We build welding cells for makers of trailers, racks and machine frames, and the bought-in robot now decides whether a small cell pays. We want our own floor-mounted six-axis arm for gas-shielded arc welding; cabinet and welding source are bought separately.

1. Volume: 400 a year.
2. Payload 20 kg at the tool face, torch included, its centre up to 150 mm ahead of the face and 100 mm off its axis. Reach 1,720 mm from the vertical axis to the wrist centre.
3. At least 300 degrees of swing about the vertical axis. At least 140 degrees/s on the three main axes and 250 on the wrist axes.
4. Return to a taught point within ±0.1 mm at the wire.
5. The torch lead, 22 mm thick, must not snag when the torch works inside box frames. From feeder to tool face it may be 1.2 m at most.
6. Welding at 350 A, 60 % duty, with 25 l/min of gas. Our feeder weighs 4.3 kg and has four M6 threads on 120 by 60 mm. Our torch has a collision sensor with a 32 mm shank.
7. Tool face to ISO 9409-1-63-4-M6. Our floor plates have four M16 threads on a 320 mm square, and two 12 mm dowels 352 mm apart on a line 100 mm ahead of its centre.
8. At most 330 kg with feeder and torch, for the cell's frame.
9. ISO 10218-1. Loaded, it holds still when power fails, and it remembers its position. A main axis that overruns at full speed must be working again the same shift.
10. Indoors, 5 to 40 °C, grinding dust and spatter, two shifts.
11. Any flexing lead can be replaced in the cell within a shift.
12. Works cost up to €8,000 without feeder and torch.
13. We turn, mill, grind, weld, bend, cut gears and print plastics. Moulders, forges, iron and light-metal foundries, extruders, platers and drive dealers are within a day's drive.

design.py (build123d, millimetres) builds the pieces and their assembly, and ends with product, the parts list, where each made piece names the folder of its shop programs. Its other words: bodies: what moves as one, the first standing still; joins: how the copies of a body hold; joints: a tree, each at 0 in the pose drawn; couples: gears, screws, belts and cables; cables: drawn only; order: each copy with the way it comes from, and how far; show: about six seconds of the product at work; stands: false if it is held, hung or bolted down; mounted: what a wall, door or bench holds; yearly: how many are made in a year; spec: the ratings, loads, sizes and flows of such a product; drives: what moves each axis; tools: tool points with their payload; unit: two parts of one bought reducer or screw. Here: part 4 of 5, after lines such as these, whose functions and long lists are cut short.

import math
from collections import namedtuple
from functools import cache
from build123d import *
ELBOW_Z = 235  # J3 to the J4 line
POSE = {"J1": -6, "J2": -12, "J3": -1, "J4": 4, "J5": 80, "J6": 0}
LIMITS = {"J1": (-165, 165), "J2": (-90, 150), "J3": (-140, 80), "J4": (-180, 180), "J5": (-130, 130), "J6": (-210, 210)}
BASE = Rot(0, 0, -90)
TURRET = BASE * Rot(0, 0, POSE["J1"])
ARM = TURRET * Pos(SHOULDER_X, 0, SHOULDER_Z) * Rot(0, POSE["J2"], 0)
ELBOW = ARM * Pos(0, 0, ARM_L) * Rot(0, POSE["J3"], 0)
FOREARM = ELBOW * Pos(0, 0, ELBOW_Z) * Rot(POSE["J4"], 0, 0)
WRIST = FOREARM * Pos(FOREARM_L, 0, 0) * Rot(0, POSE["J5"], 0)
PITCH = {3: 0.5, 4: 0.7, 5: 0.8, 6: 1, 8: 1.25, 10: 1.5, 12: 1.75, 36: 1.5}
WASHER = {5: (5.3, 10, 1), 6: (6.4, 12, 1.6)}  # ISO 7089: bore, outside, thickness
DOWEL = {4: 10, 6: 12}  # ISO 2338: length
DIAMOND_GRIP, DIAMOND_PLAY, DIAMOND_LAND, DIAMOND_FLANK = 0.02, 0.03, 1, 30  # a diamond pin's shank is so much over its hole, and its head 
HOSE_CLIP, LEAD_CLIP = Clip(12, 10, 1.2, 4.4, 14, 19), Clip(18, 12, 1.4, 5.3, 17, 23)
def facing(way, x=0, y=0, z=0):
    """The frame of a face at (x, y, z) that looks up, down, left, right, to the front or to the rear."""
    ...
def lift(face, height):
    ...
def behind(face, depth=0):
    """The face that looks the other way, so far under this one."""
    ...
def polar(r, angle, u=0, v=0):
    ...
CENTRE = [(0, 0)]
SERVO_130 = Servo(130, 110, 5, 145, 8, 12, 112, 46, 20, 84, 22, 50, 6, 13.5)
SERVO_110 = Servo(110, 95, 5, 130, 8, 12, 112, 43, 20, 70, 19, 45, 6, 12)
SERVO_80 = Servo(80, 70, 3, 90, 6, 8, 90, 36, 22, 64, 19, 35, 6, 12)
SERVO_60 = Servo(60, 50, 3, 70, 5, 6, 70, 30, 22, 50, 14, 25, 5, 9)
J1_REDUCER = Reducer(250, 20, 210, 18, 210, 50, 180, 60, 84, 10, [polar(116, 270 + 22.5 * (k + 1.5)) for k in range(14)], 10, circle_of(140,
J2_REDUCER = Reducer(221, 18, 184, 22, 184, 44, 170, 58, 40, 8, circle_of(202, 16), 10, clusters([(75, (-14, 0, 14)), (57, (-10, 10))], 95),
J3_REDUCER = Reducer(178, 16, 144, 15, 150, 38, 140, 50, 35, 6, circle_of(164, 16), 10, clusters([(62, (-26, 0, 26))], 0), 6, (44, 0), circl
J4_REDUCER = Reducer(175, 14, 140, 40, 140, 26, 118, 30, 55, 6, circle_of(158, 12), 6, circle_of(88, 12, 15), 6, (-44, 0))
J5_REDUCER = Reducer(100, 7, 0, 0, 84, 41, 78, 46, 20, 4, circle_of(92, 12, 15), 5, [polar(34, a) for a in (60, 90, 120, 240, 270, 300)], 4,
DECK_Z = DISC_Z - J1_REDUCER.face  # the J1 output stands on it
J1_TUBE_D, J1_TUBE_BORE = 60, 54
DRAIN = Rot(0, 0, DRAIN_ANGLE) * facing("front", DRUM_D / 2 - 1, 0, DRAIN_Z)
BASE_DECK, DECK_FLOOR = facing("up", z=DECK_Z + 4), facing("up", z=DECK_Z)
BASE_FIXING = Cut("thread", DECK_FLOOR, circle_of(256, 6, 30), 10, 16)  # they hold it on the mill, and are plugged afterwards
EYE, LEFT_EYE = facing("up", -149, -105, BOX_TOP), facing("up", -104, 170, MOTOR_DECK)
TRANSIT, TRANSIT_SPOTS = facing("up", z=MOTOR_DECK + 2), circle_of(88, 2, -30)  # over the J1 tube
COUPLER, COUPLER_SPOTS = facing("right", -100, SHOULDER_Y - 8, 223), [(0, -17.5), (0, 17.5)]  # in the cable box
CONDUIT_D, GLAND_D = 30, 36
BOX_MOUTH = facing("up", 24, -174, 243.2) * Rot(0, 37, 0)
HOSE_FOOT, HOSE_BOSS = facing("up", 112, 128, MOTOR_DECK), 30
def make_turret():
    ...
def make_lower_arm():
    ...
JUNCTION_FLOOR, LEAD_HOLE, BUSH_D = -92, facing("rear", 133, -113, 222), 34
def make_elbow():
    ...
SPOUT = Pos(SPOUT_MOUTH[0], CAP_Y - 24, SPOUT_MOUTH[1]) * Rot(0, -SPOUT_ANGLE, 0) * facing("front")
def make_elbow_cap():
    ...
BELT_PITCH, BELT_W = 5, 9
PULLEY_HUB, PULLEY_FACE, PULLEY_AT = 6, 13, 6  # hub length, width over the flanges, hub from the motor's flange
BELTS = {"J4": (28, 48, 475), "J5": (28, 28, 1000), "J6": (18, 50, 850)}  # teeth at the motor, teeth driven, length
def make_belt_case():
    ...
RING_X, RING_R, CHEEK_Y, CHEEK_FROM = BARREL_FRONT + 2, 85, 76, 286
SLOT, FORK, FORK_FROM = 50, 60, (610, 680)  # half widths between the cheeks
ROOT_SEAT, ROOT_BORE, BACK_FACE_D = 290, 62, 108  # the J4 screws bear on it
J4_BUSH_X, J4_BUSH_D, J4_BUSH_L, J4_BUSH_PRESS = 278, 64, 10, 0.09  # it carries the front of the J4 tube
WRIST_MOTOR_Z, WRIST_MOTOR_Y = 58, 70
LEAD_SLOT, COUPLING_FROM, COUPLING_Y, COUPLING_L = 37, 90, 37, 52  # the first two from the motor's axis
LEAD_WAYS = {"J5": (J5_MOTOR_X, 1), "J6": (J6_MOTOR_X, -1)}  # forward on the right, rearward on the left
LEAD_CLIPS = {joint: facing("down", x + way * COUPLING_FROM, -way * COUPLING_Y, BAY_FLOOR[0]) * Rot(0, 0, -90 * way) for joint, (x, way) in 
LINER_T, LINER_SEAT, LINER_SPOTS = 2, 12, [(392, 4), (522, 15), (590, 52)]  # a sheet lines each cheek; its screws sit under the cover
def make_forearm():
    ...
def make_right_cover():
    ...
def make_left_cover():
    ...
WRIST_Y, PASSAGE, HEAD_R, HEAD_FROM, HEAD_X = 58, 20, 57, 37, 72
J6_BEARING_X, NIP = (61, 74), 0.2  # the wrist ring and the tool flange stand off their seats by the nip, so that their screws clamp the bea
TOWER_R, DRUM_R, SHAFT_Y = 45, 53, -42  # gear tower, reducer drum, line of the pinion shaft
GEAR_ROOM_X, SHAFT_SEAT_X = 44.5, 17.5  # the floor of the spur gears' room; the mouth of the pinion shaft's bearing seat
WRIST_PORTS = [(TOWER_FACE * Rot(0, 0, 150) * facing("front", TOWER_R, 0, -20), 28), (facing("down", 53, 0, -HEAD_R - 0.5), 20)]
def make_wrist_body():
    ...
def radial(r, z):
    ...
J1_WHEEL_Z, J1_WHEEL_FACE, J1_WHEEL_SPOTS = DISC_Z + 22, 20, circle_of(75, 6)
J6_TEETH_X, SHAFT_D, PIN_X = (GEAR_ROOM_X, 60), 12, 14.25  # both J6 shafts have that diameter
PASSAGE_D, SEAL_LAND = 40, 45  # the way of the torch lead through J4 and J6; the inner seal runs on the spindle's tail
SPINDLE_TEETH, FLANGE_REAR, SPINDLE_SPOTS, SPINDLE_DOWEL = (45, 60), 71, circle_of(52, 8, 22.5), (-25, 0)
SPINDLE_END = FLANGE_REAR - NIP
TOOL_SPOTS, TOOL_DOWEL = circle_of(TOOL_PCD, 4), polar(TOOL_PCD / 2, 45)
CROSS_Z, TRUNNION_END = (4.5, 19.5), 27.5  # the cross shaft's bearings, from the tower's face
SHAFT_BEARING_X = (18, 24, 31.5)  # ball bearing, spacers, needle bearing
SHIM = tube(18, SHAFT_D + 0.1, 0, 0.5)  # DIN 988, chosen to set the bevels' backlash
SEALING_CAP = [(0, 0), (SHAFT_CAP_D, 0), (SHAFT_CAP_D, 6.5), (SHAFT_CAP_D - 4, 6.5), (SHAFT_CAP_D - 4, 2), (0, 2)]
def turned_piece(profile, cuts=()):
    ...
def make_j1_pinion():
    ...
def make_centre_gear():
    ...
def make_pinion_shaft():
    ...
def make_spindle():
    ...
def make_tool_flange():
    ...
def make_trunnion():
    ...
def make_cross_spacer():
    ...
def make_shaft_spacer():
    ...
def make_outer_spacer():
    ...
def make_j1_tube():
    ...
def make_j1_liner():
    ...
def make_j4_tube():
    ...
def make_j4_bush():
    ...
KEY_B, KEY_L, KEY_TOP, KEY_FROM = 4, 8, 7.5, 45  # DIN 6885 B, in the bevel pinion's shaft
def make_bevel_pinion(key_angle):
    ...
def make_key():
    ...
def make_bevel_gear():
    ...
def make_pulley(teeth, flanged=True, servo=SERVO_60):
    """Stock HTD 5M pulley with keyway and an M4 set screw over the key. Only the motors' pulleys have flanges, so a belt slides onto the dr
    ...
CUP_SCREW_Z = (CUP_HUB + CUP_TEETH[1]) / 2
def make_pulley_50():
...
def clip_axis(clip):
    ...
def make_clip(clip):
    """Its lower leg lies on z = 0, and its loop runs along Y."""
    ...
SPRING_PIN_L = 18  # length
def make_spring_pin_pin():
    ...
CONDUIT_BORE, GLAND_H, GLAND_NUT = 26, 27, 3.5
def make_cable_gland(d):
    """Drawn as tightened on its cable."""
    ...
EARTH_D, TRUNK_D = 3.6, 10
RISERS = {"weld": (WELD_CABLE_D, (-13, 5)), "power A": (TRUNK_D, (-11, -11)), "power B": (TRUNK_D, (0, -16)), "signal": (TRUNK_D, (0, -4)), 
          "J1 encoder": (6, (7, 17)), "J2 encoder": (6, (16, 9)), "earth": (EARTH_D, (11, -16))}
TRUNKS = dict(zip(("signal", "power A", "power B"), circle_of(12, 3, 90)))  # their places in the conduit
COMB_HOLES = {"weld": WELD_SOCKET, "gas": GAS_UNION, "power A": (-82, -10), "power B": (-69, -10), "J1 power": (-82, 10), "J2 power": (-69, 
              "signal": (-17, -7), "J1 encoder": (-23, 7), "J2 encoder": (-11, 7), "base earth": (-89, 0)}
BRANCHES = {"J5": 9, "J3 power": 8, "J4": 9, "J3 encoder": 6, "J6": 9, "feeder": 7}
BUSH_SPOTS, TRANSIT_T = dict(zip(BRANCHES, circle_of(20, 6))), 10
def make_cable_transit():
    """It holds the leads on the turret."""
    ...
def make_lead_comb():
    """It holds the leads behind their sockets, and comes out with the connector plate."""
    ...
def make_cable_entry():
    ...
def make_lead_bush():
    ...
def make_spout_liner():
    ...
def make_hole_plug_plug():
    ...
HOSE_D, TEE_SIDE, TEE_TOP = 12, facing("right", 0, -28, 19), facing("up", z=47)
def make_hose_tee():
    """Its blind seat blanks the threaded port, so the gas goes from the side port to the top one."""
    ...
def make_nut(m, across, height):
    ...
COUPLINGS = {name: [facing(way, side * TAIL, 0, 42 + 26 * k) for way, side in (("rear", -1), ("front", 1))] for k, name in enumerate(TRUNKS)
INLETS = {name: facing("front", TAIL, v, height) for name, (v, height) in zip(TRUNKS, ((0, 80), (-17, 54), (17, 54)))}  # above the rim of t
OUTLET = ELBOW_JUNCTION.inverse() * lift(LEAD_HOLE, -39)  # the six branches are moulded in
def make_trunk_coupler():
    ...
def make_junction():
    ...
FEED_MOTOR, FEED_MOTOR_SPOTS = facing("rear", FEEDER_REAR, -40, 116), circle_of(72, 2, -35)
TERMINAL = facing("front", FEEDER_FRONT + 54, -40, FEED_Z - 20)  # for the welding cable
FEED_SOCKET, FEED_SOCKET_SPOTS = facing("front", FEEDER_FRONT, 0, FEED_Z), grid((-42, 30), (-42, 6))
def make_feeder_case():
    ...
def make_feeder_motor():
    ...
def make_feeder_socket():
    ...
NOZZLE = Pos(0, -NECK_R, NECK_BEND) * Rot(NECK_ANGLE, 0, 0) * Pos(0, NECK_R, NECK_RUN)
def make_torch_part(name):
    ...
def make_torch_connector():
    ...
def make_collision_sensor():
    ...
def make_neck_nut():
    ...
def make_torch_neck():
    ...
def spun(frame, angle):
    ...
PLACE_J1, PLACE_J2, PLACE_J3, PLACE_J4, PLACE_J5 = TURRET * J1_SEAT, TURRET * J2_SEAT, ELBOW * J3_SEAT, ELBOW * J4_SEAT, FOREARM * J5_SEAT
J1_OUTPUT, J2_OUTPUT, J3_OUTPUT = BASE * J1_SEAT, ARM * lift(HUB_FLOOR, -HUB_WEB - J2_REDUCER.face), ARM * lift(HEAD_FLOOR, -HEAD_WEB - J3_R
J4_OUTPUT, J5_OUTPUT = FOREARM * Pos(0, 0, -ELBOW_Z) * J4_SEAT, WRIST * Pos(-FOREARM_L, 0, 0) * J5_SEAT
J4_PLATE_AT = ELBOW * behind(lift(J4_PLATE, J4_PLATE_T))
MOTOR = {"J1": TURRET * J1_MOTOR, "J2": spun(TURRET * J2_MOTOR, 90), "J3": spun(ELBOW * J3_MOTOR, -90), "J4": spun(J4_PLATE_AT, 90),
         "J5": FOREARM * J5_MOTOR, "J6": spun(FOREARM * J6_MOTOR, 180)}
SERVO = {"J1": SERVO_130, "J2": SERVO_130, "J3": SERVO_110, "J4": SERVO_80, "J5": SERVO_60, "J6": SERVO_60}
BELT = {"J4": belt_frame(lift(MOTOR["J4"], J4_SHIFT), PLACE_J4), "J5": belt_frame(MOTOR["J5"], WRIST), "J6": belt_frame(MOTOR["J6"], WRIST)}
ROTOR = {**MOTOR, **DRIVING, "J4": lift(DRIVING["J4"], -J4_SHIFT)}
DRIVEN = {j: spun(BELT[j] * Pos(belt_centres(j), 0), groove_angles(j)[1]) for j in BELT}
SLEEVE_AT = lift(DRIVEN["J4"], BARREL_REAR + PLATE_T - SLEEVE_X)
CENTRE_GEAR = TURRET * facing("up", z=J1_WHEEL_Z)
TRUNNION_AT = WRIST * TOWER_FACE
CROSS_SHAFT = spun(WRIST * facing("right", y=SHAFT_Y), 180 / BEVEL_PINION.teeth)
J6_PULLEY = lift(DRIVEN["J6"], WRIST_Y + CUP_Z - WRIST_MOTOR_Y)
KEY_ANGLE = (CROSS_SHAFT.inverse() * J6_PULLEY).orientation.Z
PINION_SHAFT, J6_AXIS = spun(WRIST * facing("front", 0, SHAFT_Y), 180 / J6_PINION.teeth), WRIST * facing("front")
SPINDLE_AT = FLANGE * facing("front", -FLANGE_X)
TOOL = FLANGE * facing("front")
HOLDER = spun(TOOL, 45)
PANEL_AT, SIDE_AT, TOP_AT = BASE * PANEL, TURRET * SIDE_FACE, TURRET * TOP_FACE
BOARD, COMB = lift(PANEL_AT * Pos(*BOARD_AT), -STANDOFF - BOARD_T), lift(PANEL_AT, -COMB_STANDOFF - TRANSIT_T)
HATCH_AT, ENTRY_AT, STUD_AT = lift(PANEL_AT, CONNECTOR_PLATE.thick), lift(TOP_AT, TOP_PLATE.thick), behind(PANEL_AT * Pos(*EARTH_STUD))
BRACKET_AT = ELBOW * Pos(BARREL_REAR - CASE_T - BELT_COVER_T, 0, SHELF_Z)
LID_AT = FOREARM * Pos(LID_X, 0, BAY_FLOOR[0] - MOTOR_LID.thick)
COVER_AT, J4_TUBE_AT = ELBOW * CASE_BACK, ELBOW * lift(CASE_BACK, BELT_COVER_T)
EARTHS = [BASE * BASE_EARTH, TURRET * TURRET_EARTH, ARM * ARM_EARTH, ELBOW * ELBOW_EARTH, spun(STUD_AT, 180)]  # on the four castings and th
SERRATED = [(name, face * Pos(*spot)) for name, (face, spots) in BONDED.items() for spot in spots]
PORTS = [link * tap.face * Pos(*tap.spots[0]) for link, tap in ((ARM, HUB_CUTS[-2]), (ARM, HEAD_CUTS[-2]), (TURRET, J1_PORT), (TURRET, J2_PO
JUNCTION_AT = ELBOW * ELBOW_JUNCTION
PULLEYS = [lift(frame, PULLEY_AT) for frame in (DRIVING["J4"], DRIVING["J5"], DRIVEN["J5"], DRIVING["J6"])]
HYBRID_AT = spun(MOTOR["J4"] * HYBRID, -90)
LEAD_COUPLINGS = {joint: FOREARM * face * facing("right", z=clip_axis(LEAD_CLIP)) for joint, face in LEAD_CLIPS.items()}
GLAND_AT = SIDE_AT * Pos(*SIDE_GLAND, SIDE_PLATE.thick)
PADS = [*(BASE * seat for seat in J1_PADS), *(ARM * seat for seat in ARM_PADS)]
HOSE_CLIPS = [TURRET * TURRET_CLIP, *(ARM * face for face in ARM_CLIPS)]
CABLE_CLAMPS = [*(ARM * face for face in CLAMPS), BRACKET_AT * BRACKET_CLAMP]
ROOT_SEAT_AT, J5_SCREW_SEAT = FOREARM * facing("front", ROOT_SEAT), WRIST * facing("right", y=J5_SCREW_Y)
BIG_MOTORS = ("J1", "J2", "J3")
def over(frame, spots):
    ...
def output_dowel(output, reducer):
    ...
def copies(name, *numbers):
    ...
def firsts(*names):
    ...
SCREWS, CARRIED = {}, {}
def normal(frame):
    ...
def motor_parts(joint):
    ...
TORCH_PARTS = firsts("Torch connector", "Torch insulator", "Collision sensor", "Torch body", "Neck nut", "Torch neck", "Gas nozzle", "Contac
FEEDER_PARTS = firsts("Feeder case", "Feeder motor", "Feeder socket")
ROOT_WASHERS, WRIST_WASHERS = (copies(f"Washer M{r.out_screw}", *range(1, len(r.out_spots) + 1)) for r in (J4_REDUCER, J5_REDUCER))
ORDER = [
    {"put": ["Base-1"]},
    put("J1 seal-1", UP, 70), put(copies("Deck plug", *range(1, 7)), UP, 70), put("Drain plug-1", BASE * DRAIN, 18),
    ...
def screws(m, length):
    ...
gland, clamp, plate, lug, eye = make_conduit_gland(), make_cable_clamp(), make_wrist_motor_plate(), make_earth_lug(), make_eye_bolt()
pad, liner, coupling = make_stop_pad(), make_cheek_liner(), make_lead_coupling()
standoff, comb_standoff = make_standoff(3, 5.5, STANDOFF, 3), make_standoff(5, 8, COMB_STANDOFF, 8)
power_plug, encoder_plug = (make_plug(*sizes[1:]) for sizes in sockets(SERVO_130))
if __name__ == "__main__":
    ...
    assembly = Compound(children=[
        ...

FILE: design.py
        BOARD * make_battery_board(),  # Battery board-1
        HATCH_AT * make_battery_lid(),  # Battery lid-1
        *[behind(place) * comb_standoff for place in over(PANEL_AT, COMB_SPOTS)],  # Comb standoff
        COMB * make_lead_comb(),  # Lead comb-1
        *[place * make_serrated_washer() for _, place in SERRATED],  # Serrated washer
        *[place * pad for place in PADS],  # Stop pad
        *[place * make_set_screw(10, 8) for place in over(BASE * lift(DECK_FLOOR, -3), BASE_FIXING.spots)],  # Deck plug
        BASE * lift(DRAIN, -2) * make_set_screw(12, 12),  # Drain plug-1
        *[output_dowel(*pair) * make_diamond_pin(6, DOWEL[6]) for pair in ((J1_OUTPUT, J1_REDUCER), (J2_OUTPUT, J2_REDUCER), (J3_OUTPUT, J3_REDUCER), (J4_OUTPUT, J4_REDUCER))],  # Output dowel
        BASE * facing("up", z=DECK_Z - 8) * make_seal(J1_TUBE_D, 80, 8),  # J1 seal-1
        PLACE_J1 * make_reducer_case(J1_REDUCER),  # J1 reducer case-1
        J1_OUTPUT * make_reducer_output(J1_REDUCER),  # J1 reducer output-1
        PLACE_J1 * make_j1_input(),  # J1 reducer input-1
        lift(PLACE_J1, -8) * make_o_ring(J1_REDUCER),  # J1 reducer O-ring-1
        TURRET * make_turret(),  # Turret-1
        TURRET * make_j1_tube(),  # J1 tube-1
        TURRET * make_j1_liner(),  # J1 liner-1
        TURRET * TRANSIT * make_cable_transit(),  # Cable transit-1
        CENTRE_GEAR * make_centre_gear(),  # Centre gear-1
        lift(CENTRE_GEAR, 23) * make_ring("J1", True),  # Centre gear bearing outer ring-1
        lift(CENTRE_GEAR, 23) * make_ring("J1", False),  # Centre gear bearing inner ring-1
        MOTOR["J1"] * make_j1_pinion(),  # J1 pinion-1
        MOTOR["J1"] * radial(SERVO_130.key_top + 6, 18) * make_set_screw(6, 6),  # Set screw M6-1
        *[MOTOR[j] * make_stator(SERVO_130) for j in ("J1", "J2")],  # Motor 130 stator
        *[MOTOR[j] * make_brake(SERVO_130) for j in ("J1", "J2")],  # Motor 130 brake
        *[MOTOR[j] * make_encoder(SERVO_130) for j in ("J1", "J2")],  # Motor 130 encoder
        *[ROTOR[j] * make_rotor(SERVO_130) for j in ("J1", "J2")],  # Motor 130 rotor
        *[MOTOR[j] * sockets(SERVO[j])[0][0] * power_plug for j in BIG_MOTORS],  # Power plug
        *[MOTOR[j] * sockets(SERVO[j])[1][0] * encoder_plug for j in BIG_MOTORS],  # Encoder plug
        SIDE_AT * make_side_plate(),  # Side plate-1
        SIDE_AT * Pos(*SIDE_PLUG, SIDE_PLATE.thick) * make_hole_plug_plug(),  # Hole plug-1
        TOP_AT * make_top_plate(),  # Top plate-1
        ENTRY_AT * make_cable_entry(),  # Cable entry-1
        GLAND_AT * make_cable_gland(WELD_CABLE_D),  # Cable gland 16-1
        behind(GLAND_AT, SIDE_PLATE.thick) * make_nut(GLAND_THREAD, 30, GLAND_NUT),  # Gland nut-1
        TURRET * COUPLER * make_trunk_coupler(),  # Trunk coupler-1
        JUNCTION_AT * make_junction(),  # Junction-1
        *[place * gland for place in (TURRET * BOX_MOUTH, ELBOW * SPOUT)],  # Conduit gland
        *[spun(TURRET * face, 25) * eye for face in (EYE, LEFT_EYE)],  # Eye bolt
        TURRET * HOSE_FOOT * make_hose_tee(),  # Hose tee-1
        *[place * make_clip(HOSE_CLIP) for place in HOSE_CLIPS],  # Hose clip
        lift(PLACE_J2, -31) * make_seal(J2_REDUCER.bore, 62, 7),  # J2 seal-1
        PLACE_J2 * make_reducer_case(J2_REDUCER),  # J2 reducer case-1
        J2_OUTPUT * make_reducer_output(J2_REDUCER),  # J2 reducer output-1
        spun(PLACE_J2, 90) * make_input_gear(J2_REDUCER, SERVO_130, -38.5),  # J2 reducer input-1
        lift(PLACE_J2, -8) * make_o_ring(J2_REDUCER),  # J2 reducer O-ring-1
        ARM * make_lower_arm(),  # Lower arm-1
        *[place * make_set_screw(10, 8) for place in PORTS],  # Grease plug
        *[place * clamp for place in CABLE_CLAMPS],  # Cable clamp
        PLACE_J3 * make_reducer_case(J3_REDUCER),  # J3 reducer case-1
        J3_OUTPUT * make_reducer_output(J3_REDUCER),  # J3 reducer output-1
        spun(PLACE_J3, -90) * make_input_gear(J3_REDUCER, SERVO_110, -32.5),  # J3 reducer input-1
        lift(PLACE_J3, -8) * make_o_ring(J3_REDUCER),  # J3 reducer O-ring-1
        lift(PLACE_J3, -24) * make_seal(J3_REDUCER.bore, 52, 7),  # J3 seal-1
        ELBOW * make_elbow(),  # Elbow-1
        ELBOW * make_elbow_cap(),  # Elbow cap-1
        ELBOW * SPOUT * make_spout_liner(),  # Spout liner-1
        ELBOW * LEAD_HOLE * make_lead_bush(),  # Lead bush-1
        MOTOR["J3"] * make_stator(SERVO_110),  # Motor 110 stator-1
        MOTOR["J3"] * make_brake(SERVO_110),  # Motor 110 brake-1
        MOTOR["J3"] * make_encoder(SERVO_110),  # Motor 110 encoder-1
        ROTOR["J3"] * make_rotor(SERVO_110),  # Motor 110 rotor-1
        MOTOR["J4"] * make_stator(SERVO_80),  # Motor 80 stator-1
        MOTOR["J4"] * make_brake(SERVO_80),  # Motor 80 brake-1
        MOTOR["J4"] * make_encoder(SERVO_80),  # Motor 80 encoder-1
        ROTOR["J4"] * make_rotor(SERVO_80),  # Motor 80 rotor-1
        *[MOTOR[j] * make_stator(SERVO_60) for j in ("J5", "J6")],  # Motor 60 stator
        *[MOTOR[j] * make_brake(SERVO_60) for j in ("J5", "J6")],  # Motor 60 brake
        *[MOTOR[j] * make_encoder(SERVO_60) for j in ("J5", "J6")],  # Motor 60 encoder
        *[ROTOR[j] * make_rotor(SERVO_60) for j in ("J5", "J6")],  # Motor 60 rotor
        HYBRID_AT * make_hybrid_plug(),  # Hybrid plug-1
        *[place * coupling for place in LEAD_COUPLINGS.values()],  # Lead coupling
        *[FOREARM * face * make_clip(LEAD_CLIP) for face in LEAD_CLIPS.values()],  # Lead clip
        J4_PLATE_AT * make_j4_motor_plate(),  # J4 motor plate-1
        *[MOTOR[j] * plate for j in ("J5", "J6")],  # Wrist motor plate
        PULLEYS[0] * make_pulley(28, True, SERVO_80),  # J4 pulley-1
        PULLEYS[1] * make_pulley(28),  # Pulley 28-1
        PULLEYS[2] * make_pulley(28, False),  # Plain pulley 28-1
        PULLEYS[3] * make_pulley(18),  # Pulley 18-1
        J6_PULLEY * make_pulley_50(),  # Pulley 50-1
        *[place * radial(SERVO[j].key_top + 4, PULLEY_HUB / 2) * make_set_screw(4, 4) for place, j in zip(PULLEYS, ("J4", "J5", "J5", "J6"))],  # Set screw M4
        J6_PULLEY * radial(KEY_TOP + 4, CUP_SCREW_Z) * make_set_screw(4, 4),  # Set screw M4-5
        BELT["J4"] * make_belt("J4"),  # J4 belt-1
        BELT["J5"] * make_belt("J5"),  # J5 belt-1
        BELT["J6"] * make_belt("J6"),  # J6 belt-1
        ELBOW * make_belt_case(),  # Belt case-1
        COVER_AT * make_belt_cover(),  # Belt cover-1
        J4_TUBE_AT * make_j4_tube(),  # J4 tube-1
        SLEEVE_AT * make_sleeve_pulley(),  # Sleeve pulley-1
        lift(SLEEVE_AT, 91) * make_ring("J4", True),  # Sleeve bearing outer ring-1
        lift(SLEEVE_AT, 91) * make_ring("J4", False),  # Sleeve bearing inner ring-1
        PLACE_J4 * make_reducer_case(J4_REDUCER),  # J4 reducer case-1
        J4_OUTPUT * make_reducer_output(J4_REDUCER),  # J4 reducer output-1
        behind(SLEEVE_AT, 48) * make_j4_input(),  # J4 reducer input-1
        BRACKET_AT * make_feeder_bracket(),  # Feeder bracket-1
        BRACKET_AT * make_feeder_case(),  # Feeder case-1
        BRACKET_AT * make_feeder_motor(),  # Feeder motor-1
        BRACKET_AT * make_feeder_socket(),  # Feeder socket-1
        FOREARM * make_forearm(),  # Forearm-1
        FOREARM * facing("front", J4_BUSH_X) * make_j4_bush(),  # J4 bush-1
        *[place * make_washer(6) for place in over(ROOT_SEAT_AT, J4_REDUCER.out_spots)],  # Washer M6
        FOREARM * make_right_cover(),  # Right cover-1
        FOREARM * make_left_cover(),  # Left cover-1
        LID_AT * make_motor_lid(),  # Motor lid-1
        *[FOREARM * facing("right", y=y) * liner for y in (SLOT, LINER_T - SLOT)],  # Cheek liner
        PLACE_J5 * make_reducer_case(J5_REDUCER),  # J5 reducer case-1
        J5_OUTPUT * make_reducer_output(J5_REDUCER),  # J5 reducer output-1
        behind(lift(DRIVEN["J5"], CHEEK_Y - 1 - WRIST_MOTOR_Y)) * make_j5_input(),  # J5 reducer input-1
        WRIST * make_wrist_body(),  # Wrist body-1
        *[place * make_washer(5) for place in over(J5_SCREW_SEAT, J5_REDUCER.out_spots)],  # Washer M5
        *[WRIST * lift(face, -1) * make_set_screw(6, 6) for face, _ in WRIST_PORTS],  # Wrist plug
        TRUNNION_AT * make_trunnion(),  # Trunnion-1
        lift(TRUNNION_AT, 4) * make_ring("J5", True),  # Cheek bearing outer ring-1
        lift(TRUNNION_AT, 4) * make_ring("J5", False),  # Cheek bearing inner ring-1
        behind(lift(TRUNNION_AT, CROSS_Z[0])) * turned_piece(SHIM),  # Shim-1
        lift(TRUNNION_AT, CROSS_Z[0]) * make_ring("cross", True),  # Cross bearing outer ring-1
        lift(TRUNNION_AT, CROSS_Z[0]) * make_ring("cross", False),  # Cross bearing inner ring-1
        behind(lift(TRUNNION_AT, CROSS_Z[1])) * make_cross_spacer(),  # Cross spacer-1
        lift(TRUNNION_AT, CROSS_Z[1]) * make_ring("belt", True),  # Pulley bearing outer ring-1
        lift(TRUNNION_AT, CROSS_Z[1]) * make_ring("belt", False),  # Pulley bearing inner ring-1
        CROSS_SHAFT * make_bevel_pinion(KEY_ANGLE),  # Bevel pinion-1
        spun(CROSS_SHAFT, KEY_ANGLE) * Pos(KEY_TOP - KEY_B, 0, KEY_FROM) * make_key(),  # Key-1
        PINION_SHAFT * make_bevel_gear(),  # Bevel gear-1
        PINION_SHAFT * radial(SPRING_PIN_L / 2, PIN_X) * make_spring_pin_pin(),  # Cross pin-1
        PINION_SHAFT * make_pinion_shaft(),  # Pinion shaft-1
        lift(PINION_SHAFT, SHAFT_BEARING_X[0]) * make_ring("shaft", True),  # Shaft bearing outer ring-1
        lift(PINION_SHAFT, SHAFT_BEARING_X[0]) * make_ring("shaft", False),  # Shaft bearing inner ring-1
        lift(PINION_SHAFT, SHAFT_BEARING_X[1]) * make_shaft_spacer(),  # Shaft spacer-1
        lift(PINION_SHAFT, SHAFT_BEARING_X[1]) * make_outer_spacer(),  # Outer spacer-1
        lift(PINION_SHAFT, SHAFT_BEARING_X[2]) * make_ring("needle", True),  # Needle bearing outer ring-1
        lift(PINION_SHAFT, SHAFT_BEARING_X[2]) * make_ring("needle", False),  # Needle bearing inner ring-1
        lift(PINION_SHAFT, 4 - TOWER_R) * turned_piece(SEALING_CAP),  # Sealing cap-1
        lift(J6_AXIS, GEAR_ROOM_X - 4) * make_seal(SEAL_LAND, 52, 4),  # J6 inner seal-1
        SPINDLE_AT * make_spindle(),  # Spindle-1
        lift(J6_AXIS, J6_BEARING_X[0]) * make_ring("J6", True),  # J6 bearing outer ring-1
        lift(J6_AXIS, J6_BEARING_X[0]) * make_ring("J6", False),  # J6 bearing inner ring-1
        lift(J6_AXIS, HEAD_X + NIP) * make_wrist_ring(),  # Wrist ring-1
        behind(lift(J6_AXIS, RING_FRONT)) * make_seal(80, 92, 5),  # J6 seal-1
        SPINDLE_AT * make_tool_flange(),  # Tool flange-1
        behind(lift(output_dowel(J5_OUTPUT, J5_REDUCER), DOWEL[4])) * make_diamond_pin(4, DOWEL[4]),  # Wrist dowel-1
        SPINDLE_AT * Pos(*SPINDLE_DOWEL, SPINDLE_END - DOWEL[4] / 2) * make_dowel(4, DOWEL[4]),  # Dowel-1
        HOLDER * Pos(*TORCH_KEY, HOLDER_Z[2] - DOWEL[4] / 2) * make_dowel(4, DOWEL[4]),  # Dowel-2
        TOOL * Pos(*TOOL_DOWEL, -DOWEL[6] / 2) * make_dowel(6, DOWEL[6]),  # Tool dowel-1
        HOLDER * make_torch_bracket(),  # Torch bracket-1
        HOLDER * lift(HOLDER_GRIP, SHANK_FLAT + 8 - HOLDER_GRIP.position.Y) * make_set_screw(8, 8),  # Set screw M8-1
        HOLDER * make_torch_connector(),  # Torch connector-1
        TOOL * make_torch_part("insulator"),  # Torch insulator-1
        HOLDER * make_collision_sensor(),  # Collision sensor-1
        TOOL * make_torch_part("body"),  # Torch body-1
        HOLDER * make_neck_nut(),  # Neck nut-1
        TOOL * make_torch_neck(),  # Torch neck-1
        TOOL * NOZZLE * make_torch_part("nozzle"),  # Gas nozzle-1
        TOOL * NOZZLE * make_torch_part("tip"),  # Contact tip-1
        *screws(3, 6),  # Screw M3x6
        *screws(3, 10),  # Screw M3x10
        *screws(3, 16),  # Screw M3x16
        *screws(4, 8),  # Screw M4x8
        *screws(4, 10),  # Screw M4x10
        *screws(4, 12),  # Screw M4x12
        *screws(4, 14),  # Screw M4x14
        *screws(4, 16),  # Screw M4x16
        *screws(4, 20),  # Screw M4x20
        *screws(5, 8),  # Screw M5x8
        *screws(5, 10),  # Screw M5x10
        *screws(5, 12),  # Screw M5x12
        *screws(5, 16),  # Screw M5x16
        *screws(5, 22),  # Screw M5x22
        *screws(5, 25),  # Screw M5x25
        *screws(5, 35),  # Screw M5x35
        *screws(6, 10),  # Screw M6x10
        *screws(6, 14),  # Screw M6x14
        *screws(6, 20),  # Screw M6x20
        *screws(6, 25),  # Screw M6x25
        *screws(6, 30),  # Screw M6x30
        *screws(8, 22),  # Screw M8x22
        *screws(8, 25),  # Screw M8x25
        *screws(8, 30),  # Screw M8x30
        *screws(10, 35),  # Screw M10x35
        *screws(10, 40),  # Screw M10x40
        *screws(10, 45),  # Screw M10x45
        *screws(10, 50),  # Screw M10x50
    ])


# ---------------------------------------------------------------- the product
# The foundry delivers elbow, forearm and wrist body heat treated to T6, which is not programmed
BLUE, DARK, BRIGHT, BLACK = "#1f86e0 paint", "#4a4a4c paint", "bright steel", "black paint"

def made(name, material, finish):
    return {name: {"folder": name.lower().replace(" ", "_"), "material": material, "finish": finish}}


def bought(name, sold_as, material, finish, grams, threads=()):
    return {name: {"bought": sold_as, "material": material, "finish": finish, "grams": grams, **({"threads": list(threads)} if threads else {})}}


def thread(face, spots, d, depth, male=False, pitch=None):
    """Threads that run from a face into the part, or out of it for a negative depth."""
    return [{"male": male, "d": d, "pitch": pitch or PITCH[d], "from": list(place.position), "to": list(lift(place, -depth).position)} for place in over(face, spots)]


def servo_pieces(servo, rating, grams):
    sold_as = f"AC servo motor, frame {servo.frame}, {rating}, with 24 V brake, thermal protector and 17-bit absolute encoder"
    stubs = {SERVO_60: [(), ()], SERVO_80: [(), thread(HYBRID, CENTRE, HYBRID_THREAD, -6, True, 1)]}.get(servo) or [thread(face, CENTRE, d, -10, True, 1) for face, d, _ in sockets(servo)]
    name = f"Motor {servo.frame}"
    return (bought(f"{name} stator", sold_as, "aluminium 6063-T6", "#2c2c2e paint", grams[0]) | bought(f"{name} rotor", sold_as, "steel C45", BRIGHT, grams[1])
            | bought(f"{name} brake", sold_as, "steel C45", "#2c2c2e paint", grams[2], stubs[0]) | bought(f"{name} encoder", sold_as, "aluminium A380", BLACK, grams[3], stubs[1]))


def reducer_pieces(joint, reducer, sold_as, grams, input_threads=()):
    name = f"{joint} reducer"
    return (bought(f"{name} case", sold_as, "alloy steel", BRIGHT, grams[0]) | bought(f"{name} input", sold_as, "alloy steel", BRIGHT, grams[2], input_threads)
            | bought(f"{name} output", sold_as, "bearing steel", "ground steel", grams[1], thread(Pos(0, 0, reducer.face), reducer.out_spots, reducer.out_screw, 2 * reducer.out_screw))
            | (bought(f"{name} O-ring", sold_as, "rubber NBR", "black rubber", 4) if joint in BIG_MOTORS else {}))


def bearing_pieces(name, sold_as, grams, inner=0.4):
    return bought(f"{name} outer ring", sold_as, "bearing steel", "ground steel", (1 - inner) * grams) | bought(f"{name} inner ring", sold_as, "bearing steel", "ground steel", inner * grams)


def pulley_piece(name, teeth, flanges, grams, servo=SERVO_60):
    return bought(name, f"timing pulley HTD 5M, {teeth} teeth, 9 mm belt, {flanges}, bore {servo.shaft}, keyway", "aluminium 6061", "aluminium", grams,
                  thread(radial(servo.key_top + 4, PULLEY_HUB / 2), CENTRE, 4, 3.8))


TORCH_NAME, FEEDER_NAME = "robot MIG torch 350 A, 22 deg neck, with collision sensor", "robot wire feeder, four rolls, 24 V 80 W, with gas solenoid valve"
BEVEL_NAME = "straight bevel gear set, module 1.25, 14 and 28 teeth, case-hardened and lapped to 0.05 of backlash"
PIECES = {}
for entry in (
    made("Base", "ductile iron", BLUE), made("Turret", "ductile iron", BLUE), made("Lower arm", "ductile iron", BLUE),
    *(made(name, "aluminium A356", BLUE) for name in ("Elbow", "Elbow cap", "Belt case", "Forearm", "Right cover", "Left cover", "Wrist body")),
    *(made(name, "steel DC01", DARK) for name in ("Connector plate", "Bottom plate", "Side plate", "Top plate", "Motor lid", "Battery lid", "Cheek liner")), made("Belt cover", "steel DC01", BLUE),
    made("Feeder bracket", "mild steel S235", BLACK), made("Wrist motor plate", "mild steel S235", "zinc steel"), made("J4 motor plate", "mild steel S235", "zinc steel"),
    *(made(name, "case-hardening steel 16MnCr5", "ground steel") for name in ("J1 pinion", "Centre gear", "Pinion shaft", "Spindle")),
    made("Tool flange", "alloy steel 42CrMo4", "nickel"), made("Trunnion", "alloy steel 42CrMo4", BRIGHT), made("J1 tube", "steel C45", BRIGHT), made("Stop pad", "PA6", "#1c64b8 plastic"),
    *(made(name, "free-cutting steel 11SMnPb30", BRIGHT) for name in ("Cross spacer", "Shaft spacer", "Outer spacer")),
    made("J4 tube", "acetal (POM)", "white plastic"), made("J4 bush", "brass C360", "brass"), made("J1 liner", "acetal (POM)", "white plastic"),
    *(made(name, "aluminium 6061-T6", "aluminium") for name in ("Sleeve pulley", "Pulley 50", "Wrist ring", "Torch bracket", "Cable clamp")), made("Battery board", "FR4", "green plastic"),
    servo_pieces(SERVO_130, "380 V 2.5 kW, 12 N m at 2000 rpm, 3300 at most", (7400, 2900, 1900, 300)), servo_pieces(SERVO_110, "380 V 1.2 kW, 4 N m at 3000 rpm, 4000 at most", (4000, 1600, 1200, 200)),
    servo_pieces(SERVO_80, "380 V 750 W, 2.39 N m at 3000 rpm, 5000 at most", (1700, 750, 650, 90)),
    servo_pieces(SERVO_60, "380 V 400 W, 1.27 N m at 3000 rpm, 5000 at most, flying lead", (800, 380, 360, 60)),
    reducer_pieces("J1", J1_REDUCER, "cycloidal reducer, hollow, 36 to 1, 1000 N m, with main bearings", (8200, 10200, 1100), thread(facing("down", z=-25), J1_WHEEL_SPOTS, 5, 12)),
    reducer_pieces("J2", J2_REDUCER, "cycloidal reducer, two-stage, 121 to 1, 1225 N m, with main bearings", (4700, 9000, 600)),
    reducer_pieces("J3", J3_REDUCER, "cycloidal reducer, two-stage, 126 to 1, 600 N m, with main bearings", (2700, 5400, 400)),
    reducer_pieces("J4", J4_REDUCER, "strain wave reducer, hollow unit 40 with output pilot, 50 to 1, 137 N m, bore 46", (5236, 1540, 660), thread(facing("down", z=-48), SLEEVE_SPOTS, 4, 7)),
    reducer_pieces("J5", J5_REDUCER, "strain wave reducer, shaft unit 25, 80 to 1, 63 N m, with crossed roller bearing", (450, 950, 120)),
    bearing_pieces("Centre gear bearing", "thin ball bearing 6818, 90 x 115 x 13", 270), bearing_pieces("Sleeve bearing", "thin ball bearing 6814, sealed, 70 x 90 x 10", 135),
    bearing_pieces("Cheek bearing", "thin ball bearing 6814, sealed, 70 x 90 x 10", 135), bearing_pieces("Cross bearing", "ball bearing 6201-2RS, sealed, 12 x 32 x 10, 6.8 kN", 37, 0.25),
    bearing_pieces("Pulley bearing", "ball bearing 6001-2RS, sealed, 12 x 28 x 8, 5.1 kN", 22, 0.25), bearing_pieces("Shaft bearing", "BEARING 6901", 11, 0.25),
    bearing_pieces("Needle bearing", "needle roller bearing with inner ring NA 4901, 12 x 24 x 13, 9.4 kN", 26, 0.35),
    bearing_pieces("J6 bearing", "crossed roller bearing 60 x 90 x 13, split outer ring, 24.3 kN", 300),
    *(bought(f"{joint} seal", f"rotary shaft seal {size}, type A, nbr", "rubber NBR", "black rubber", grams)
      for joint, size, grams in (("J1", "60 x 80 x 8", 38), ("J2", "40 x 62 x 7", 27), ("J3", "35 x 52 x 7", 18), ("J6", "80 x 92 x 5", 14), ("J6 inner", "45 x 52 x 4", 3))),
    bought("Sealing cap", "gearbox sealing cap 26 x 6.5, nbr", "rubber NBR", "black rubber", 4), bought("Shim", "shim ring DIN 988, 12 x 18 x 0.5", "spring steel", BRIGHT, 0.55),
    pulley_piece("J4 pulley", 28, "two flanges", 52, SERVO_80), pulley_piece("Pulley 28", 28, "two flanges", 55), pulley_piece("Plain pulley 28", 28, "no flanges", 50), pulley_piece("Pulley 18", 18, "two flanges", 20),
    *(bought(f"{joint} belt", f"timing belt round-tooth 5 mm, 9 wide, endless, {length} long, {length // BELT_PITCH} teeth", "rubber CR", "black rubber", length // 28) for joint, (_, _, length) in BELTS.items()),
    bought("Bevel pinion", "bevel pinion shaft of a " + BEVEL_NAME, "case-hardening steel 16MnCr5", "ground steel", 40), bought("Bevel gear", "bevel gear of a " + BEVEL_NAME, "case-hardening steel 16MnCr5", "ground steel", 31),
    *(bought(f"{name} plug", f"keyed circular {name.lower()} plug, coupling nut M{d} x 1", "brass", "nickel", grams, thread(Location(), CENTRE, d, -10, pitch=1)) for name, d, grams in (("Power", 20, 60), ("Encoder", 12, 25))),
    bought("Hybrid plug", "keyed angled hybrid servo plug for power, brake and encoder, coupling nut M15 x 1", "brass", "nickel", 35, thread(Location(), CENTRE, HYBRID_THREAD, -6, pitch=1)),
    bought("Power socket", "keyed flange socket MIL-DTL-5015, shell 36, 47 poles, 500 V", "aluminium A380", "nickel", 140),
    bought("Signal socket", "keyed flange socket MIL-DTL-5015, shell 28, 37 poles, shielded", "aluminium A380", "nickel", 90),
    bought("Welding socket", "insulated welding panel socket 50-70, 350 A", "brass", "black plastic", 90, thread(Pos(0, 0, -1), CENTRE, 20, 23, True, 1.5)),
    bought("Socket nut", "insulating lock nut M20 x 1.5", "PA6-GF30", "black plastic", 2, thread(Location(), CENTRE, 20, -5, pitch=1.5)),
    bought("Junction", "moulded harness junction with three latching 15-pole plugs and six leads, 600 V 9 A", "PA6-GF30 V0", "grey plastic", 150),
    bought("Trunk coupler", "harness coupler with three latching 15-pole plugs a side, 600 V 9 A", "PA6-GF30 V0", "grey plastic", 120),
    bought("Lead coupling", "keyed inline hybrid connector, plug and socket, for power, brake and encoder, 12 poles, 500 V, IP67", "pa66", "black plastic", 20),
    {name: {"bought": f"nylon P-clip {clip.d} mm, {clip.wide} wide, M{m}, black", "material": "pa6", "finish": "black plastic", "grams": grams, "flexible": True}
     for name, clip, m, grams in (("Hose clip", HOSE_CLIP, 4, 0.95), ("Lead clip", LEAD_CLIP, 5, 1.8))},
    bought("Conduit gland", "split conduit gland M36 x 1.5 with claws and seal, for 30 mm conduit, IP54", "pa66", "black plastic", 14, thread(Location(), CENTRE, GLAND_D, 14, True)),
    bought("Cable gland 16", "cable gland M25 x 1.5 with strain relief, for 16 mm cable, IP68", "pa66", "black plastic", 14, thread(Location(), CENTRE, GLAND_THREAD, 8, True, 1.5)),
    bought("Gland nut", "lock nut M25 x 1.5 for a cable gland", "brass", "nickel", 8, thread(Location(), CENTRE, GLAND_THREAD, -GLAND_NUT, pitch=1.5)),
    bought("Cable transit", "split cable transit plate with rubber grommets and strain relief, for ten leads, IP54", "pa66", "black plastic", 35),
    bought("Lead comb", "split strain relief plate with rubber grommets, for eleven leads", "pa66", "black plastic", 110),
    bought("Cable entry", "split cable entry frame with rubber grommets and strain relief, for four leads, IP54", "pa66", "#c8c8c8 plastic", 80),
    bought("Hole plug", "hole plug 20 mm, flat head 24, panel 0.8 to 3.2", "pa66", "black plastic", 1.29), bought("Key", "parallel key DIN6885 B 4 x 4 x 8, steel C45", "steel C45", BRIGHT, 1),
    bought("Hose tee", "push-in run tee M12 for 12 mm hose, with thread sealant", "brass", "nickel", 60, thread(Location(), CENTRE, 12, 8, True)),
    bought("Gas union", "push-in bulkhead union M20 x 1.5 for 12 mm hose", "brass", "nickel", 65, thread(Pos(0, 0, -1), CENTRE, 20, 23, True, 1.5)),
    bought("Lead bush", "slit multi-hole rubber grommet for a 34 mm hole, six leads of 6 to 9", "rubber NBR", "black rubber", 13), bought("Spout liner", "slit rubber sleeve for a 34.5 mm bore, 34 long", "rubber NBR", "black rubber", 13),
    bought("Earth lug", "crimp earth lug for an M6 screw, serrated, tinned", "copper", "tin", 2),
    bought("Serrated washer", "serrated lock washer DIN 6798 A, M5", "spring steel", "zinc steel", 0.26), {"Earth stud": {"bought": "STUD M6x12"}, "Earth nut": {"bought": "ISO4032 M6"}},
    *(bought(name, f"brass hexagon standoff M{m} x {length}, male and female", "brass", "brass", grams, thread(Location(), CENTRE, m, stud, True) + thread(Pos(0, 0, length), CENTRE, m, 2 * m))
      for name, m, length, stud, grams in (("Standoff", 3, STANDOFF, 3, 5.4), ("Comb standoff", 5, COMB_STANDOFF, 8, 16))),
    bought("Eye bolt", "lifting eye bolt DIN 580 M12", "steel C15E", "zinc steel", 170, thread(Location(), CENTRE, 12, 20, True)),
    bought("Feeder case", FEEDER_NAME, "PA6-GF30", "#555558 plastic", 2400, thread(facing("down", z=BRACKET.thick), FEEDER_SPOTS, 6, 13)
           + thread(FEED_MOTOR, FEED_MOTOR_SPOTS, 5, 13) + thread(FEED_SOCKET, FEED_SOCKET_SPOTS, 5, 13)),
    bought("Feeder motor", FEEDER_NAME, "steel", "#c4c4c4 paint", 1300), bought("Feeder socket", FEEDER_NAME, "brass", "nickel", 600),
    *(bought(name, TORCH_NAME, material, finish, grams) for name, material, finish, grams in (
        ("Torch connector", "copper", "copper", 300), ("Torch insulator", "phenolic laminate", "#c98a5a plastic", 16), ("Collision sensor", "aluminium 6061", "#ececec paint", 350),
        ("Torch body", "PA6-GF30", "black plastic", 180), ("Neck nut", "brass", "#e8c8b8 paint", 150), ("Torch neck", "copper", "black rubber", 130), ("Gas nozzle", "copper", "nickel", 80), ("Contact tip", "copper", "copper", 50))),
    {f"Screw M{m}x{length}": {"bought": f"ISO4762 M{m}x{length}", "finish": "blackened steel"} for m, length in SCREWS},
    {f"Set screw M{m}": {"bought": f"ISO4026 M{m}x{m}"} for m in (4, 6, 8)},
    {name: {"bought": f"ISO4026 {size}", "finish": "blackened steel"} for name, size in (("Grease plug", "M10x8"), ("Deck plug", "M10x8"), ("Drain plug", "M12x12"), ("Wrist plug", "M6x6"))},
    {name: {"bought": f"ISO2338 {d}x{DOWEL[d]}"} for name, d in (("Tool dowel", 6), ("Dowel", 4))},
    *(bought(name, f"diamond locating pin, hardened and ground, shank {d} p6 x {DOWEL[d] / 2:g}, head {d - DIAMOND_PLAY:g} x {DOWEL[d] / 2:g} with two lands of {DIAMOND_LAND}", "bearing steel", "ground steel", grams)
      for name, d, grams in (("Output dowel", 6, 2.1), ("Wrist dowel", 4, 0.8))),
    {f"Washer M{m}": {"bought": f"ISO7089 M{m}"} for m in WASHER},
    {"Cross pin": {"bought": "slotted spring pin ISO 8752 3 x 18, heavy duty, 6.32 kN", "material": "spring steel", "finish": "oiled spring steel", "grams": 0.6, "flexible": True}},
):
    PIECES |= entry


BODIES = {
    "base": firsts("Base", "J1 reducer output", "J1 seal"),
    "turret": [*firsts("Turret", "J1 tube", "J1 reducer case", "J1 reducer O-ring", "Centre gear bearing outer ring", "Side plate", "Top plate", "Conduit gland", "Hose tee", "Hole plug", "J2 seal",
                       "J2 reducer case", "J2 reducer O-ring", "J1 liner", "Cable transit", "Cable entry", "Trunk coupler", "Cable gland 16", "Gland nut", "Hose clip"),
               *motor_parts("J1")[:3], *motor_parts("J2")[:3], "Earth lug-2", *(copy for name in ("Power plug", "Encoder plug", "Eye bolt") for copy in copies(name, 1, 2)), *copies("Grease plug", 3, 4),
               *(f"Serrated washer-{k + 1}" for k, (name, _) in enumerate(SERRATED) if name != "Battery lid")],
    "lower arm": [*firsts("Lower arm", "J2 reducer output", "J3 reducer output"), *copies("Grease plug", 1, 2), *copies("Cable clamp", 1, 2), *copies("Output dowel", 2, 3), "Earth lug-3",
                  *copies("Stop pad", 3, 4, 5, 6), *copies("Hose clip", 2, 3)],
    "elbow": [*firsts("Elbow", "Elbow cap", "J3 reducer case", "J3 reducer O-ring", "J3 seal", "J4 reducer case", "Belt case", "Belt cover", "J4 tube", "J4 motor plate", "J4 belt", "Sleeve bearing outer ring",
                      "Feeder bracket", "Lead bush", "Spout liner", "Junction", "Hybrid plug"), *FEEDER_PARTS, *motor_parts("J3")[:3], *motor_parts("J4")[:3],
              "Cable clamp-3", "Grease plug-5", "Earth lug-4", "Power plug-3", "Encoder plug-3", "Conduit gland-2"],
    "forearm": [*firsts("Forearm", "Right cover", "Left cover", "Motor lid", "J4 reducer output", "J4 bush", "J5 reducer case", "J5 belt", "J6 belt", "Cheek bearing outer ring"),
                *motor_parts("J5")[:3], *motor_parts("J6")[:3], *(copy for name in ("Wrist motor plate", "Lead coupling", "Lead clip", "Cheek liner") for copy in copies(name, 1, 2)), *ROOT_WASHERS, "Output dowel-4"],
    "wrist": [*firsts("Wrist body", "J5 reducer output", "Wrist dowel", "Trunnion", "Cheek bearing inner ring", "Sealing cap", "J6 inner seal", "J6 bearing outer ring", "Wrist ring", "J6 seal", "Outer spacer"),
              *(f"{name} bearing outer ring-1" for name in ("Cross", "Pulley", "Shaft", "Needle")), *copies("Wrist plug", 1, 2), *WRIST_WASHERS],
    "flange": [*firsts("Spindle", "J6 bearing inner ring", "Tool flange", "Tool dowel", "Torch bracket", "Set screw M8"), *copies("Dowel", 1, 2), *TORCH_PARTS],
    "J1 centre gear": firsts("J1 reducer input", "Centre gear", "Centre gear bearing inner ring"),
    "J1 rotor": [motor_parts("J1")[3], "J1 pinion-1", "Set screw M6-1"],
    "J2 rotor": [motor_parts("J2")[3], "J2 reducer input-1"],
    "J3 rotor": [motor_parts("J3")[3], "J3 reducer input-1"],
    "J4 input": firsts("J4 reducer input", "Sleeve pulley", "Sleeve bearing inner ring"),
    "J4 rotor": [motor_parts("J4")[3], "J4 pulley-1", "Set screw M4-1"],
    "J5 input": ["J5 reducer input-1", "Plain pulley 28-1", "Set screw M4-3"],
    "J5 rotor": [motor_parts("J5")[3], "Pulley 28-1", "Set screw M4-2"],
    "J6 pinion shaft": firsts("Pinion shaft", "Bevel gear", "Cross pin", "Shaft spacer", "Shaft bearing inner ring", "Needle bearing inner ring"),
    "J6 cross shaft": [*firsts("Bevel pinion", "Key", "Shim", "Cross spacer", "Pulley 50", "Cross bearing inner ring", "Pulley bearing inner ring"), "Set screw M4-5"],
    "J6 rotor": [motor_parts("J6")[3], "Pulley 18-1", "Set screw M4-4"],
}


def hinge(name, on, moves, frame):
    limits = {"range": [end - POSE[name] for end in LIMITS[name]]} if name in LIMITS else {}
    return {"name": name, "type": "hinge", "on": on, "moves": moves, "at": list(frame.position), "axis": normal(frame), **limits}


def cable(d, finish, *legs):
    """A cable through legs of (body, frame, (place, direction), ...); each place and direction is in its leg's frame."""
    through = [[body, list((frame * Pos(*place)).position), list((frame * Pos(*way)).position - frame.position)] for body, frame, *points in legs for place, way in points]
    return {"d": d, "finish": finish, "through": through}


X, Y, Z, BACK, DOWN = (1, 0, 0), (0, 1, 0), (0, 0, 1), (-1, 0, 0), (0, 0, -1)
RUBBER, GAS_HOSE, EARTH_LEAD = "black rubber", "#d8343c plastic", "#9cc030 plastic"


def into_plug(body, joint, number):
    return body, MOTOR[joint] * sockets(SERVO[joint])[number][0], ((0, 0, PLUG_L + 8), DOWN), ((0, 0, PLUG_L), DOWN)


def from_comb(name):
    """Straight from its socket through the comb."""
    return "base", PANEL_AT, *(((*COMB_HOLES[name], -depth), DOWN) for depth in (20, COMB_STANDOFF + TRANSIT_T + 1))


CURL_R, RISE_R, RISE_Z = 62, 58, 33  # the bundle lies round the drum's wall, curls in, and bends up into the J1 liner


def round_the_drum(x, y):
    """The way of the lead whose place in the bundle is (x, y)."""
    curl = (CURL_R, -RISE_R)
    arcs = [*((math.hypot(*curl) + CURL_R, (0, 0), angle, 50, 0) for angle in (140, 95, 50, 5, -43)), *((CURL_R, curl, *station) for station in ((-88, 46, -0.14), (-134, 38, -0.16), (-180, RISE_Z, 0)))]
    return [*(((*polar(r - x, angle, *centre), z - y), (*polar(1, angle - 90), slope)) for r, centre, angle, z, slope in arcs),
            *(((x, *polar(RISE_R + y, angle, -RISE_R, RISE_Z + RISE_R)), (0, *polar(1, angle + 90))) for angle in (-45, 0))]


def riser(name, to_drum, *legs, finish=RUBBER):
    """A lead that is gripped by the comb on the base and by the transit on the turret. The metre between takes J1's twist, 165 degrees at most, and lets the connector plate come out 200."""
    d, spot = RISERS[name]
    return cable(d, finish, from_comb(name), ("base", BASE, *to_drum, *round_the_drum(*spot)), ("turret", TURRET * TRANSIT, ((*spot, -1), Z), ((*spot, TRANSIT_T + 1), Z)), *legs)


def through_entry(name):
    return "turret", ENTRY_AT, ((*ENTRY_HOLES[name], ENTRY_T + 1), DOWN), ((*ENTRY_HOLES[name], 0), DOWN)


def trunk(name, to_drum, over_box, in_box, to_conduit):
    """Its three lengths: from the panel to the turret's coupler, from there into the conduit, and out of that to the elbow's junction."""
    (u, v), (rear, front) = TRUNKS[name], COUPLINGS[name]
    return [riser(name, to_drum, ("turret", TURRET, *over_box), through_entry(name), ("turret", TURRET, *in_box), ("turret", TURRET * COUPLER * rear, ((0, 0, 0), DOWN))),
            cable(TRUNK_D, RUBBER, ("turret", TURRET * COUPLER * front, ((0, 0, 0), Z)), ("turret", TURRET, *to_conduit), ("turret", TURRET * BOX_MOUTH, ((u, v, -11), Z))),
            cable(TRUNK_D, RUBBER, ("elbow", ELBOW * SPOUT, ((-v, u, -11), DOWN), ((-v, u, -43), DOWN)), ("elbow", JUNCTION_AT * INLETS[name], ((0, 0, 0), DOWN)))]


def branch(name, *legs):
    """A lead from the elbow's junction, through its own hole in the bush."""
    return cable(BRANCHES[name], RUBBER, ("elbow", JUNCTION_AT * OUTLET, ((*BUSH_SPOTS[name], 0), Z)), ("elbow", ELBOW * LEAD_HOLE, ((*BUSH_SPOTS[name], 5), Z)), *legs)


def through_j4(rear, front):
    """Under the torch lead, in the J4 tube."""
    return ("elbow", ELBOW * Pos(0, 0, ELBOW_Z), ((62, *rear), X), ((150, *rear), X)), ("forearm", FOREARM, ((ROOT_SEAT - 10, *front), X))


def into_coupling(joint, end):
    return "forearm", LEAD_COUPLINGS[joint], ((0, 0, end * COUPLING_L / 2), (0, 0, -end))


def through_clamp(body, number, way):
    return body, CABLE_CLAMPS[number - 1], *(((0, way * y, CLAMP_SEAT / 2), (0, way, 0)) for y in (-10, 10))


def through_clip(body, number):
    return body, HOSE_CLIPS[number - 1], *(((0, y, clip_axis(HOSE_CLIP)), Y) for y in (-6, 6))


def lug_end(body, number):
    return body, EARTHS[number - 1], ((20, 0, 2.75), BACK), ((12, 0, 2.75), BACK)


# Supply, all from the cabinet, which holds the fuses, the drives, the brake relays and the two-channel stop circuit:
#   motor power  380 V three-phase from six servo drives; peak 17 A (J1, J2), 9 A (J3), 8 A (J4), 4 A (J5, J6) on cores of 1.5, 0.75, 0.75 and 0.5 mm2; power socket
#   earth        the power socket's leading pin, to a stud on the connector plate, a lug on each of base, turret, lower arm and elbow, and each motor's frame, which earths the forearm;
#                serrated washers bond the battery lid and the plates of the cable box
#   brakes       24 V, 0.9 A each (J1, J2), 0.7 A (J3), 0.4 A (J4), 0.3 A each (J5, J6), from one relay output each; in the motors' power leads
#   encoders     5 V, 0.15 A each, RS-485 to each drive; signal socket; 3.6 V, 0.2 mA from the fused battery board while the cabinet is off
#   torch sensor 24 V, 20 mA, a normally closed contact in the stop circuit; signal socket, signal trunk, feeder lead, torch lead
#   feeder       24 V, 3.5 A for its motor and 0.3 A for its gas valve; power socket, power trunk A, feeder lead. The wire comes from the user's drum into its inlet.
#   welding      to 350 A at 60 % duty on 70 mm2, from the welding source; welding socket, clamped outer cable, feeder, torch lead; back by the work's own cable
#   gas          to 25 l/min; gas union, hose through J1, tee, clipped red hose, the feeder's valve, torch lead
# J1 and J2 have their own leads from the sockets. Three trunks run to the turret's coupler, and from it in the slit conduit to the elbow's junction: power A (13 cores: J3, J4, feeder, earth),
# power B (13 cores: J5, J6, the brakes of J4 to J6, earth) and the screened signal trunk (7 pairs, with common supply and battery). Their plugs pass the J1 liner, the entry and both glands' holes.
# The junction feeds J3 by two leads, the feeder, and each of J4 to J6 by a hybrid lead with screened encoder pairs.
CABLES = [
    riser("weld", [((-180, 48, 52), (1, 0.6, -0.1))], ("turret", TURRET, ((-32, 2, 300), (-0.9, -0.1, 1)), ((-110, -12, 338), (-1, -0.2, 0.2)), ((-191, -25, 320), (-0.9, -0.2, -1))), through_entry("weld"),
          ("turret", TURRET, ((-207, -43, 225), (-0.1, -0.9, -1)), ((-209, -86, 206), (0, -1, 0))), ("turret", GLAND_AT, ((0, 0, -11), Z), ((0, 0, GLAND_H), Z)),
          ("turret", TURRET, ((-110, -312, 260), (1, 0, 0.4)), ((94, -372, 385), (0.4, 0, 1))), ("lower arm", ARM, ((-80, -262, 105), (-0.7, 0.7, 1))),
          through_clamp("lower arm", 1, 1), through_clamp("lower arm", 2, 1), ("lower arm", ARM, ((56, -290, 702), (0.3, -0.1, 1))),
          ("elbow", ELBOW, ((66, -130, 161), (-0.8, 0.8, 1))), through_clamp("elbow", 3, -1),
          ("elbow", ELBOW, ((35, 8, 201), (-1, 0.9, 0)), ((-8, 22, 203), (-1, -0.1, 0.1)), ((-61, -13, 212), (-0.7, -1, 0.1))), ("elbow", BRACKET_AT * TERMINAL, ((0, 0, 0), DOWN)), finish="#333335 rubber"),
    *trunk("signal", [((-179, 17, 60), (0.8, 1, -0.6))], [((-16, -9, 292), (-0.8, -0.2, 1)), ((-104, -31, 342), (-1, -0.2, 0.2)), ((-193, -49, 319), (-0.8, -0.2, -1))], [((-197, -73, 223), (0.5, -1, -0.6)), ((-176, -107, 216), (0.7, -1, 0.1))],
           [((-22, -149, 214), (1, -0.7, -0.1))]),
    *trunk("power A", [((-193, -54, 72), (0.8, 1, -0.5)), ((-155, 33, 60), (0.3, 1, 0.2))], [((-25, -16, 282), (-0.9, -0.3, 1)), ((-112, -47, 323), (-1, -0.3, 0.1)), ((-195, -67, 310), (-0.9, -0.2, -1))],
           [((-198, -88, 227), (0.5, -1, -0.7)), ((-174, -134, 218), (0.6, -1, 0.1))], [((-22, -166, 219), (1, -0.5, 0.1))]),
    *trunk("power B", [((-189, -44, 81), (1, 1, -0.3)), ((-142, 29, 79), (0.5, 1, -0.1))], [((-17, -24, 290), (-0.9, -0.4, 1)), ((-103, -56, 333), (-1, -0.3, 0.2)), ((-193, -84, 317), (-0.9, -0.3, -1))],
           [((-199, -111, 225), (0.3, -1, -0.5)), ((-181, -154, 217), (0.6, -1, 0.1))], [((-11, -182, 214), (1, 0.1, 0))]),
    riser("gas", [((-190, 21, 80), (1, 0, -0.2)), ((-138, 39, 65), (0.9, 1, -0.5))], ("turret", TURRET, ((32, -8, 293), (1, -0.1, 0.9)), ((83, 1, 306), (1, 0.5, -0.3)), ((114, 52, 265), (0, 1, -0.6))),
          ("turret", TURRET * HOSE_FOOT * TEE_SIDE, ((0, 0, 2), DOWN), ((0, 0, -15), DOWN)), finish=GAS_HOSE),
    riser("J1 power", [((-193, -63, 56), (1, 0.9, -0.7)), ((-153, 40, 30), (0.5, 1, 0))], ("turret", TURRET, ((-52, 12, 323), (-1, -0.1, 0.5)), ((-164, 52, 353), (-0.2, 1, 0.2))), into_plug("turret", "J1", 0)),
    riser("J2 power", [((-186, -46, 57), (1, 0.9, -0.4)), ((-141, 32, 50), (0.3, 1, 0.2))], ("turret", TURRET, ((39, 19, 316), (1, 0.2, 0.3)), ((134, 75, 320), (1, 1, 0.3))), into_plug("turret", "J2", 0)),
    riser("J1 encoder", [((-170, 6, 47), (1, 1, -0.6))], ("turret", TURRET, ((-39, 6, 344), (-1, -0.2, 0.8)), ((-144, 46, 393), (-0.2, 1, 0.2))), into_plug("turret", "J1", 1)),
    riser("J2 encoder", [((-171, 13, 51), (1, 0.8, -0.4))], ("turret", TURRET, ((52, 28, 306), (1, 0.6, 0.5)), ((148, 118, 333), (0.7, 1, 0.7))), into_plug("turret", "J2", 1)),
    riser("earth", [((-184, -35, 72), (1, 1, -0.2)), ((-130, 37, 69), (0.5, 1, 0))], ("turret", TURRET, ((1, -42, 282), (-1, -1, 0)), ((-47, -31, 241), (-1, 0.9, -0.6))), lug_end("turret", 2), finish=EARTH_LEAD),
    cable(EARTH_D, EARTH_LEAD, from_comb("base earth"), ("base", BASE, ((-220, -115, 75), (0.1, -1, -0.2)), ((-230, -170, 98), (-0.1, 0, 1)), ((-236, -109, 126), (0, 1, 0))), lug_end("base", 1)),
    cable(EARTH_D, EARTH_LEAD, ("base", PANEL_AT * Pos(*POWER_SOCKET.at), ((-14, -14, -20), (0, -1, -1))), ("base", BASE, ((-265, -92, 112), (-0.1, 0, 1)), ((-275, -87, 125), (-1, 0.7, 0.3))), lug_end("base", 5)),
    cable(4, RUBBER, ("base", BOARD, ((*BOARD_PLUG, BOARD_T + 7), (-0.4, 0, 1))), ("base", BASE, ((-284, 30, 80), (0, -1, -0.2)), ((-264, -2, 70), (0, -1, -0.2))),
          ("base", PANEL_AT * Pos(*SIGNAL_SOCKET.at), ((1, 16, -20), (-1, 0, 1)))),
    cable(CONDUIT_D, "#333335 rubber", ("turret", TURRET * BOX_MOUTH, ((0, 0, -10), Z), ((0, 0, 12), Z)), ("turret", TURRET, ((144, -195, 360), (0.8, -0.2, 1))),
          ("lower arm", ARM, ((5, -206, -35), (0.3, 0, 1)), ((-39, -183, 110), (-0.8, 0.3, 1)), ((-98, -162, 215), (-0.2, 0.1, 1)), ((-112, -160, 370), Z), ((-82, -158, 520), (0.35, -0.03, 1)),
           ((-52, -165, 595), (0.35, -0.2, 1)), ((-14, -191, 686), (0.6, -0.3, 1)), ((17, -201, 734), (0.8, 0, 1))), ("elbow", ELBOW * SPOUT, ((0, 0, 12), DOWN), ((0, 0, -10), DOWN))),
    cable(EARTH_D, EARTH_LEAD, ("lower arm", ARM, ((-56, -172, 128), (0, 0.4, -1))), lug_end("lower arm", 3)),
    cable(EARTH_D, EARTH_LEAD, ("elbow", JUNCTION_AT * OUTLET, ((0, BUSH_D / 2 - 2, 0), Z)), ("elbow", ELBOW, ((158, -110, 198), (-0.4, 0.3, -1)), ((161, -102, 183), (1, 0.8, -0.8))), lug_end("elbow", 4)),
    branch("J3 power", ("elbow", ELBOW, ((88, -94, 181), (-0.4, 0.4, -1)), ((71, -44, 131), (-0.3, 1, -0.3)), ((57, 29, 126), (-0.3, 1, 0.1)), ((24, 74, 140), (-1, 0.9, -0.2))), into_plug("elbow", "J3", 0)),
    branch("J3 encoder", ("elbow", ELBOW, ((68, -109, 178), (-0.4, 0.4, -1)), ((52, -48, 119), (-0.2, 1, -0.3)), ((23, 81, 132), (-0.5, 1, -0.1))), into_plug("elbow", "J3", 1)),
    branch("J4", ("elbow", ELBOW, ((67, -94, 172), (-0.5, 0.7, -1)), ((55, -33, 123), (0, 1, -0.4)), ((85, 73, 129), (0.6, 1, 0.5)), ((154, 132, 183), (1, 0.3, 0.5))),
           ("elbow", HYBRID_AT * HYBRID_OUTLET, ((0, 0, 6), DOWN), ((0, 0, 0), DOWN))),
    branch("J5", ("elbow", ELBOW, ((60, -103, 223), (-1, 0.2, 0)), ((12, -52, 222), (0, 1, 0))), *through_j4((-6, -12), (-2, -14)),
           ("forearm", FOREARM, ((379, 6, -18), (1, 0.1, -0.1)), ((474, 26, -33), (1, -0.1, 0)), ((512, 4, -21), (0.5, -1, 0.6)), ((510, -22, -5), (-0.7, -1, 0.7))), into_coupling("J5", -1)),
    branch("J6", ("elbow", ELBOW, ((71, -118, 228), (-1, 0.1, -0.1)), ((-14, -49, 222), (0.1, 1, 0))), *through_j4((6, -12), (14, -4)), ("forearm", FOREARM, ((301, 21, 0), (1, 0.8, 0.4))), into_coupling("J6", -1)),
    *(cable(BRANCHES[joint], RUBBER, ("forearm", MOTOR[joint] * FLYING_LEAD, ((0, 0, 0), Z), ((0, 0, 26), Z)), into_coupling(joint, 1)) for joint in LEAD_WAYS),
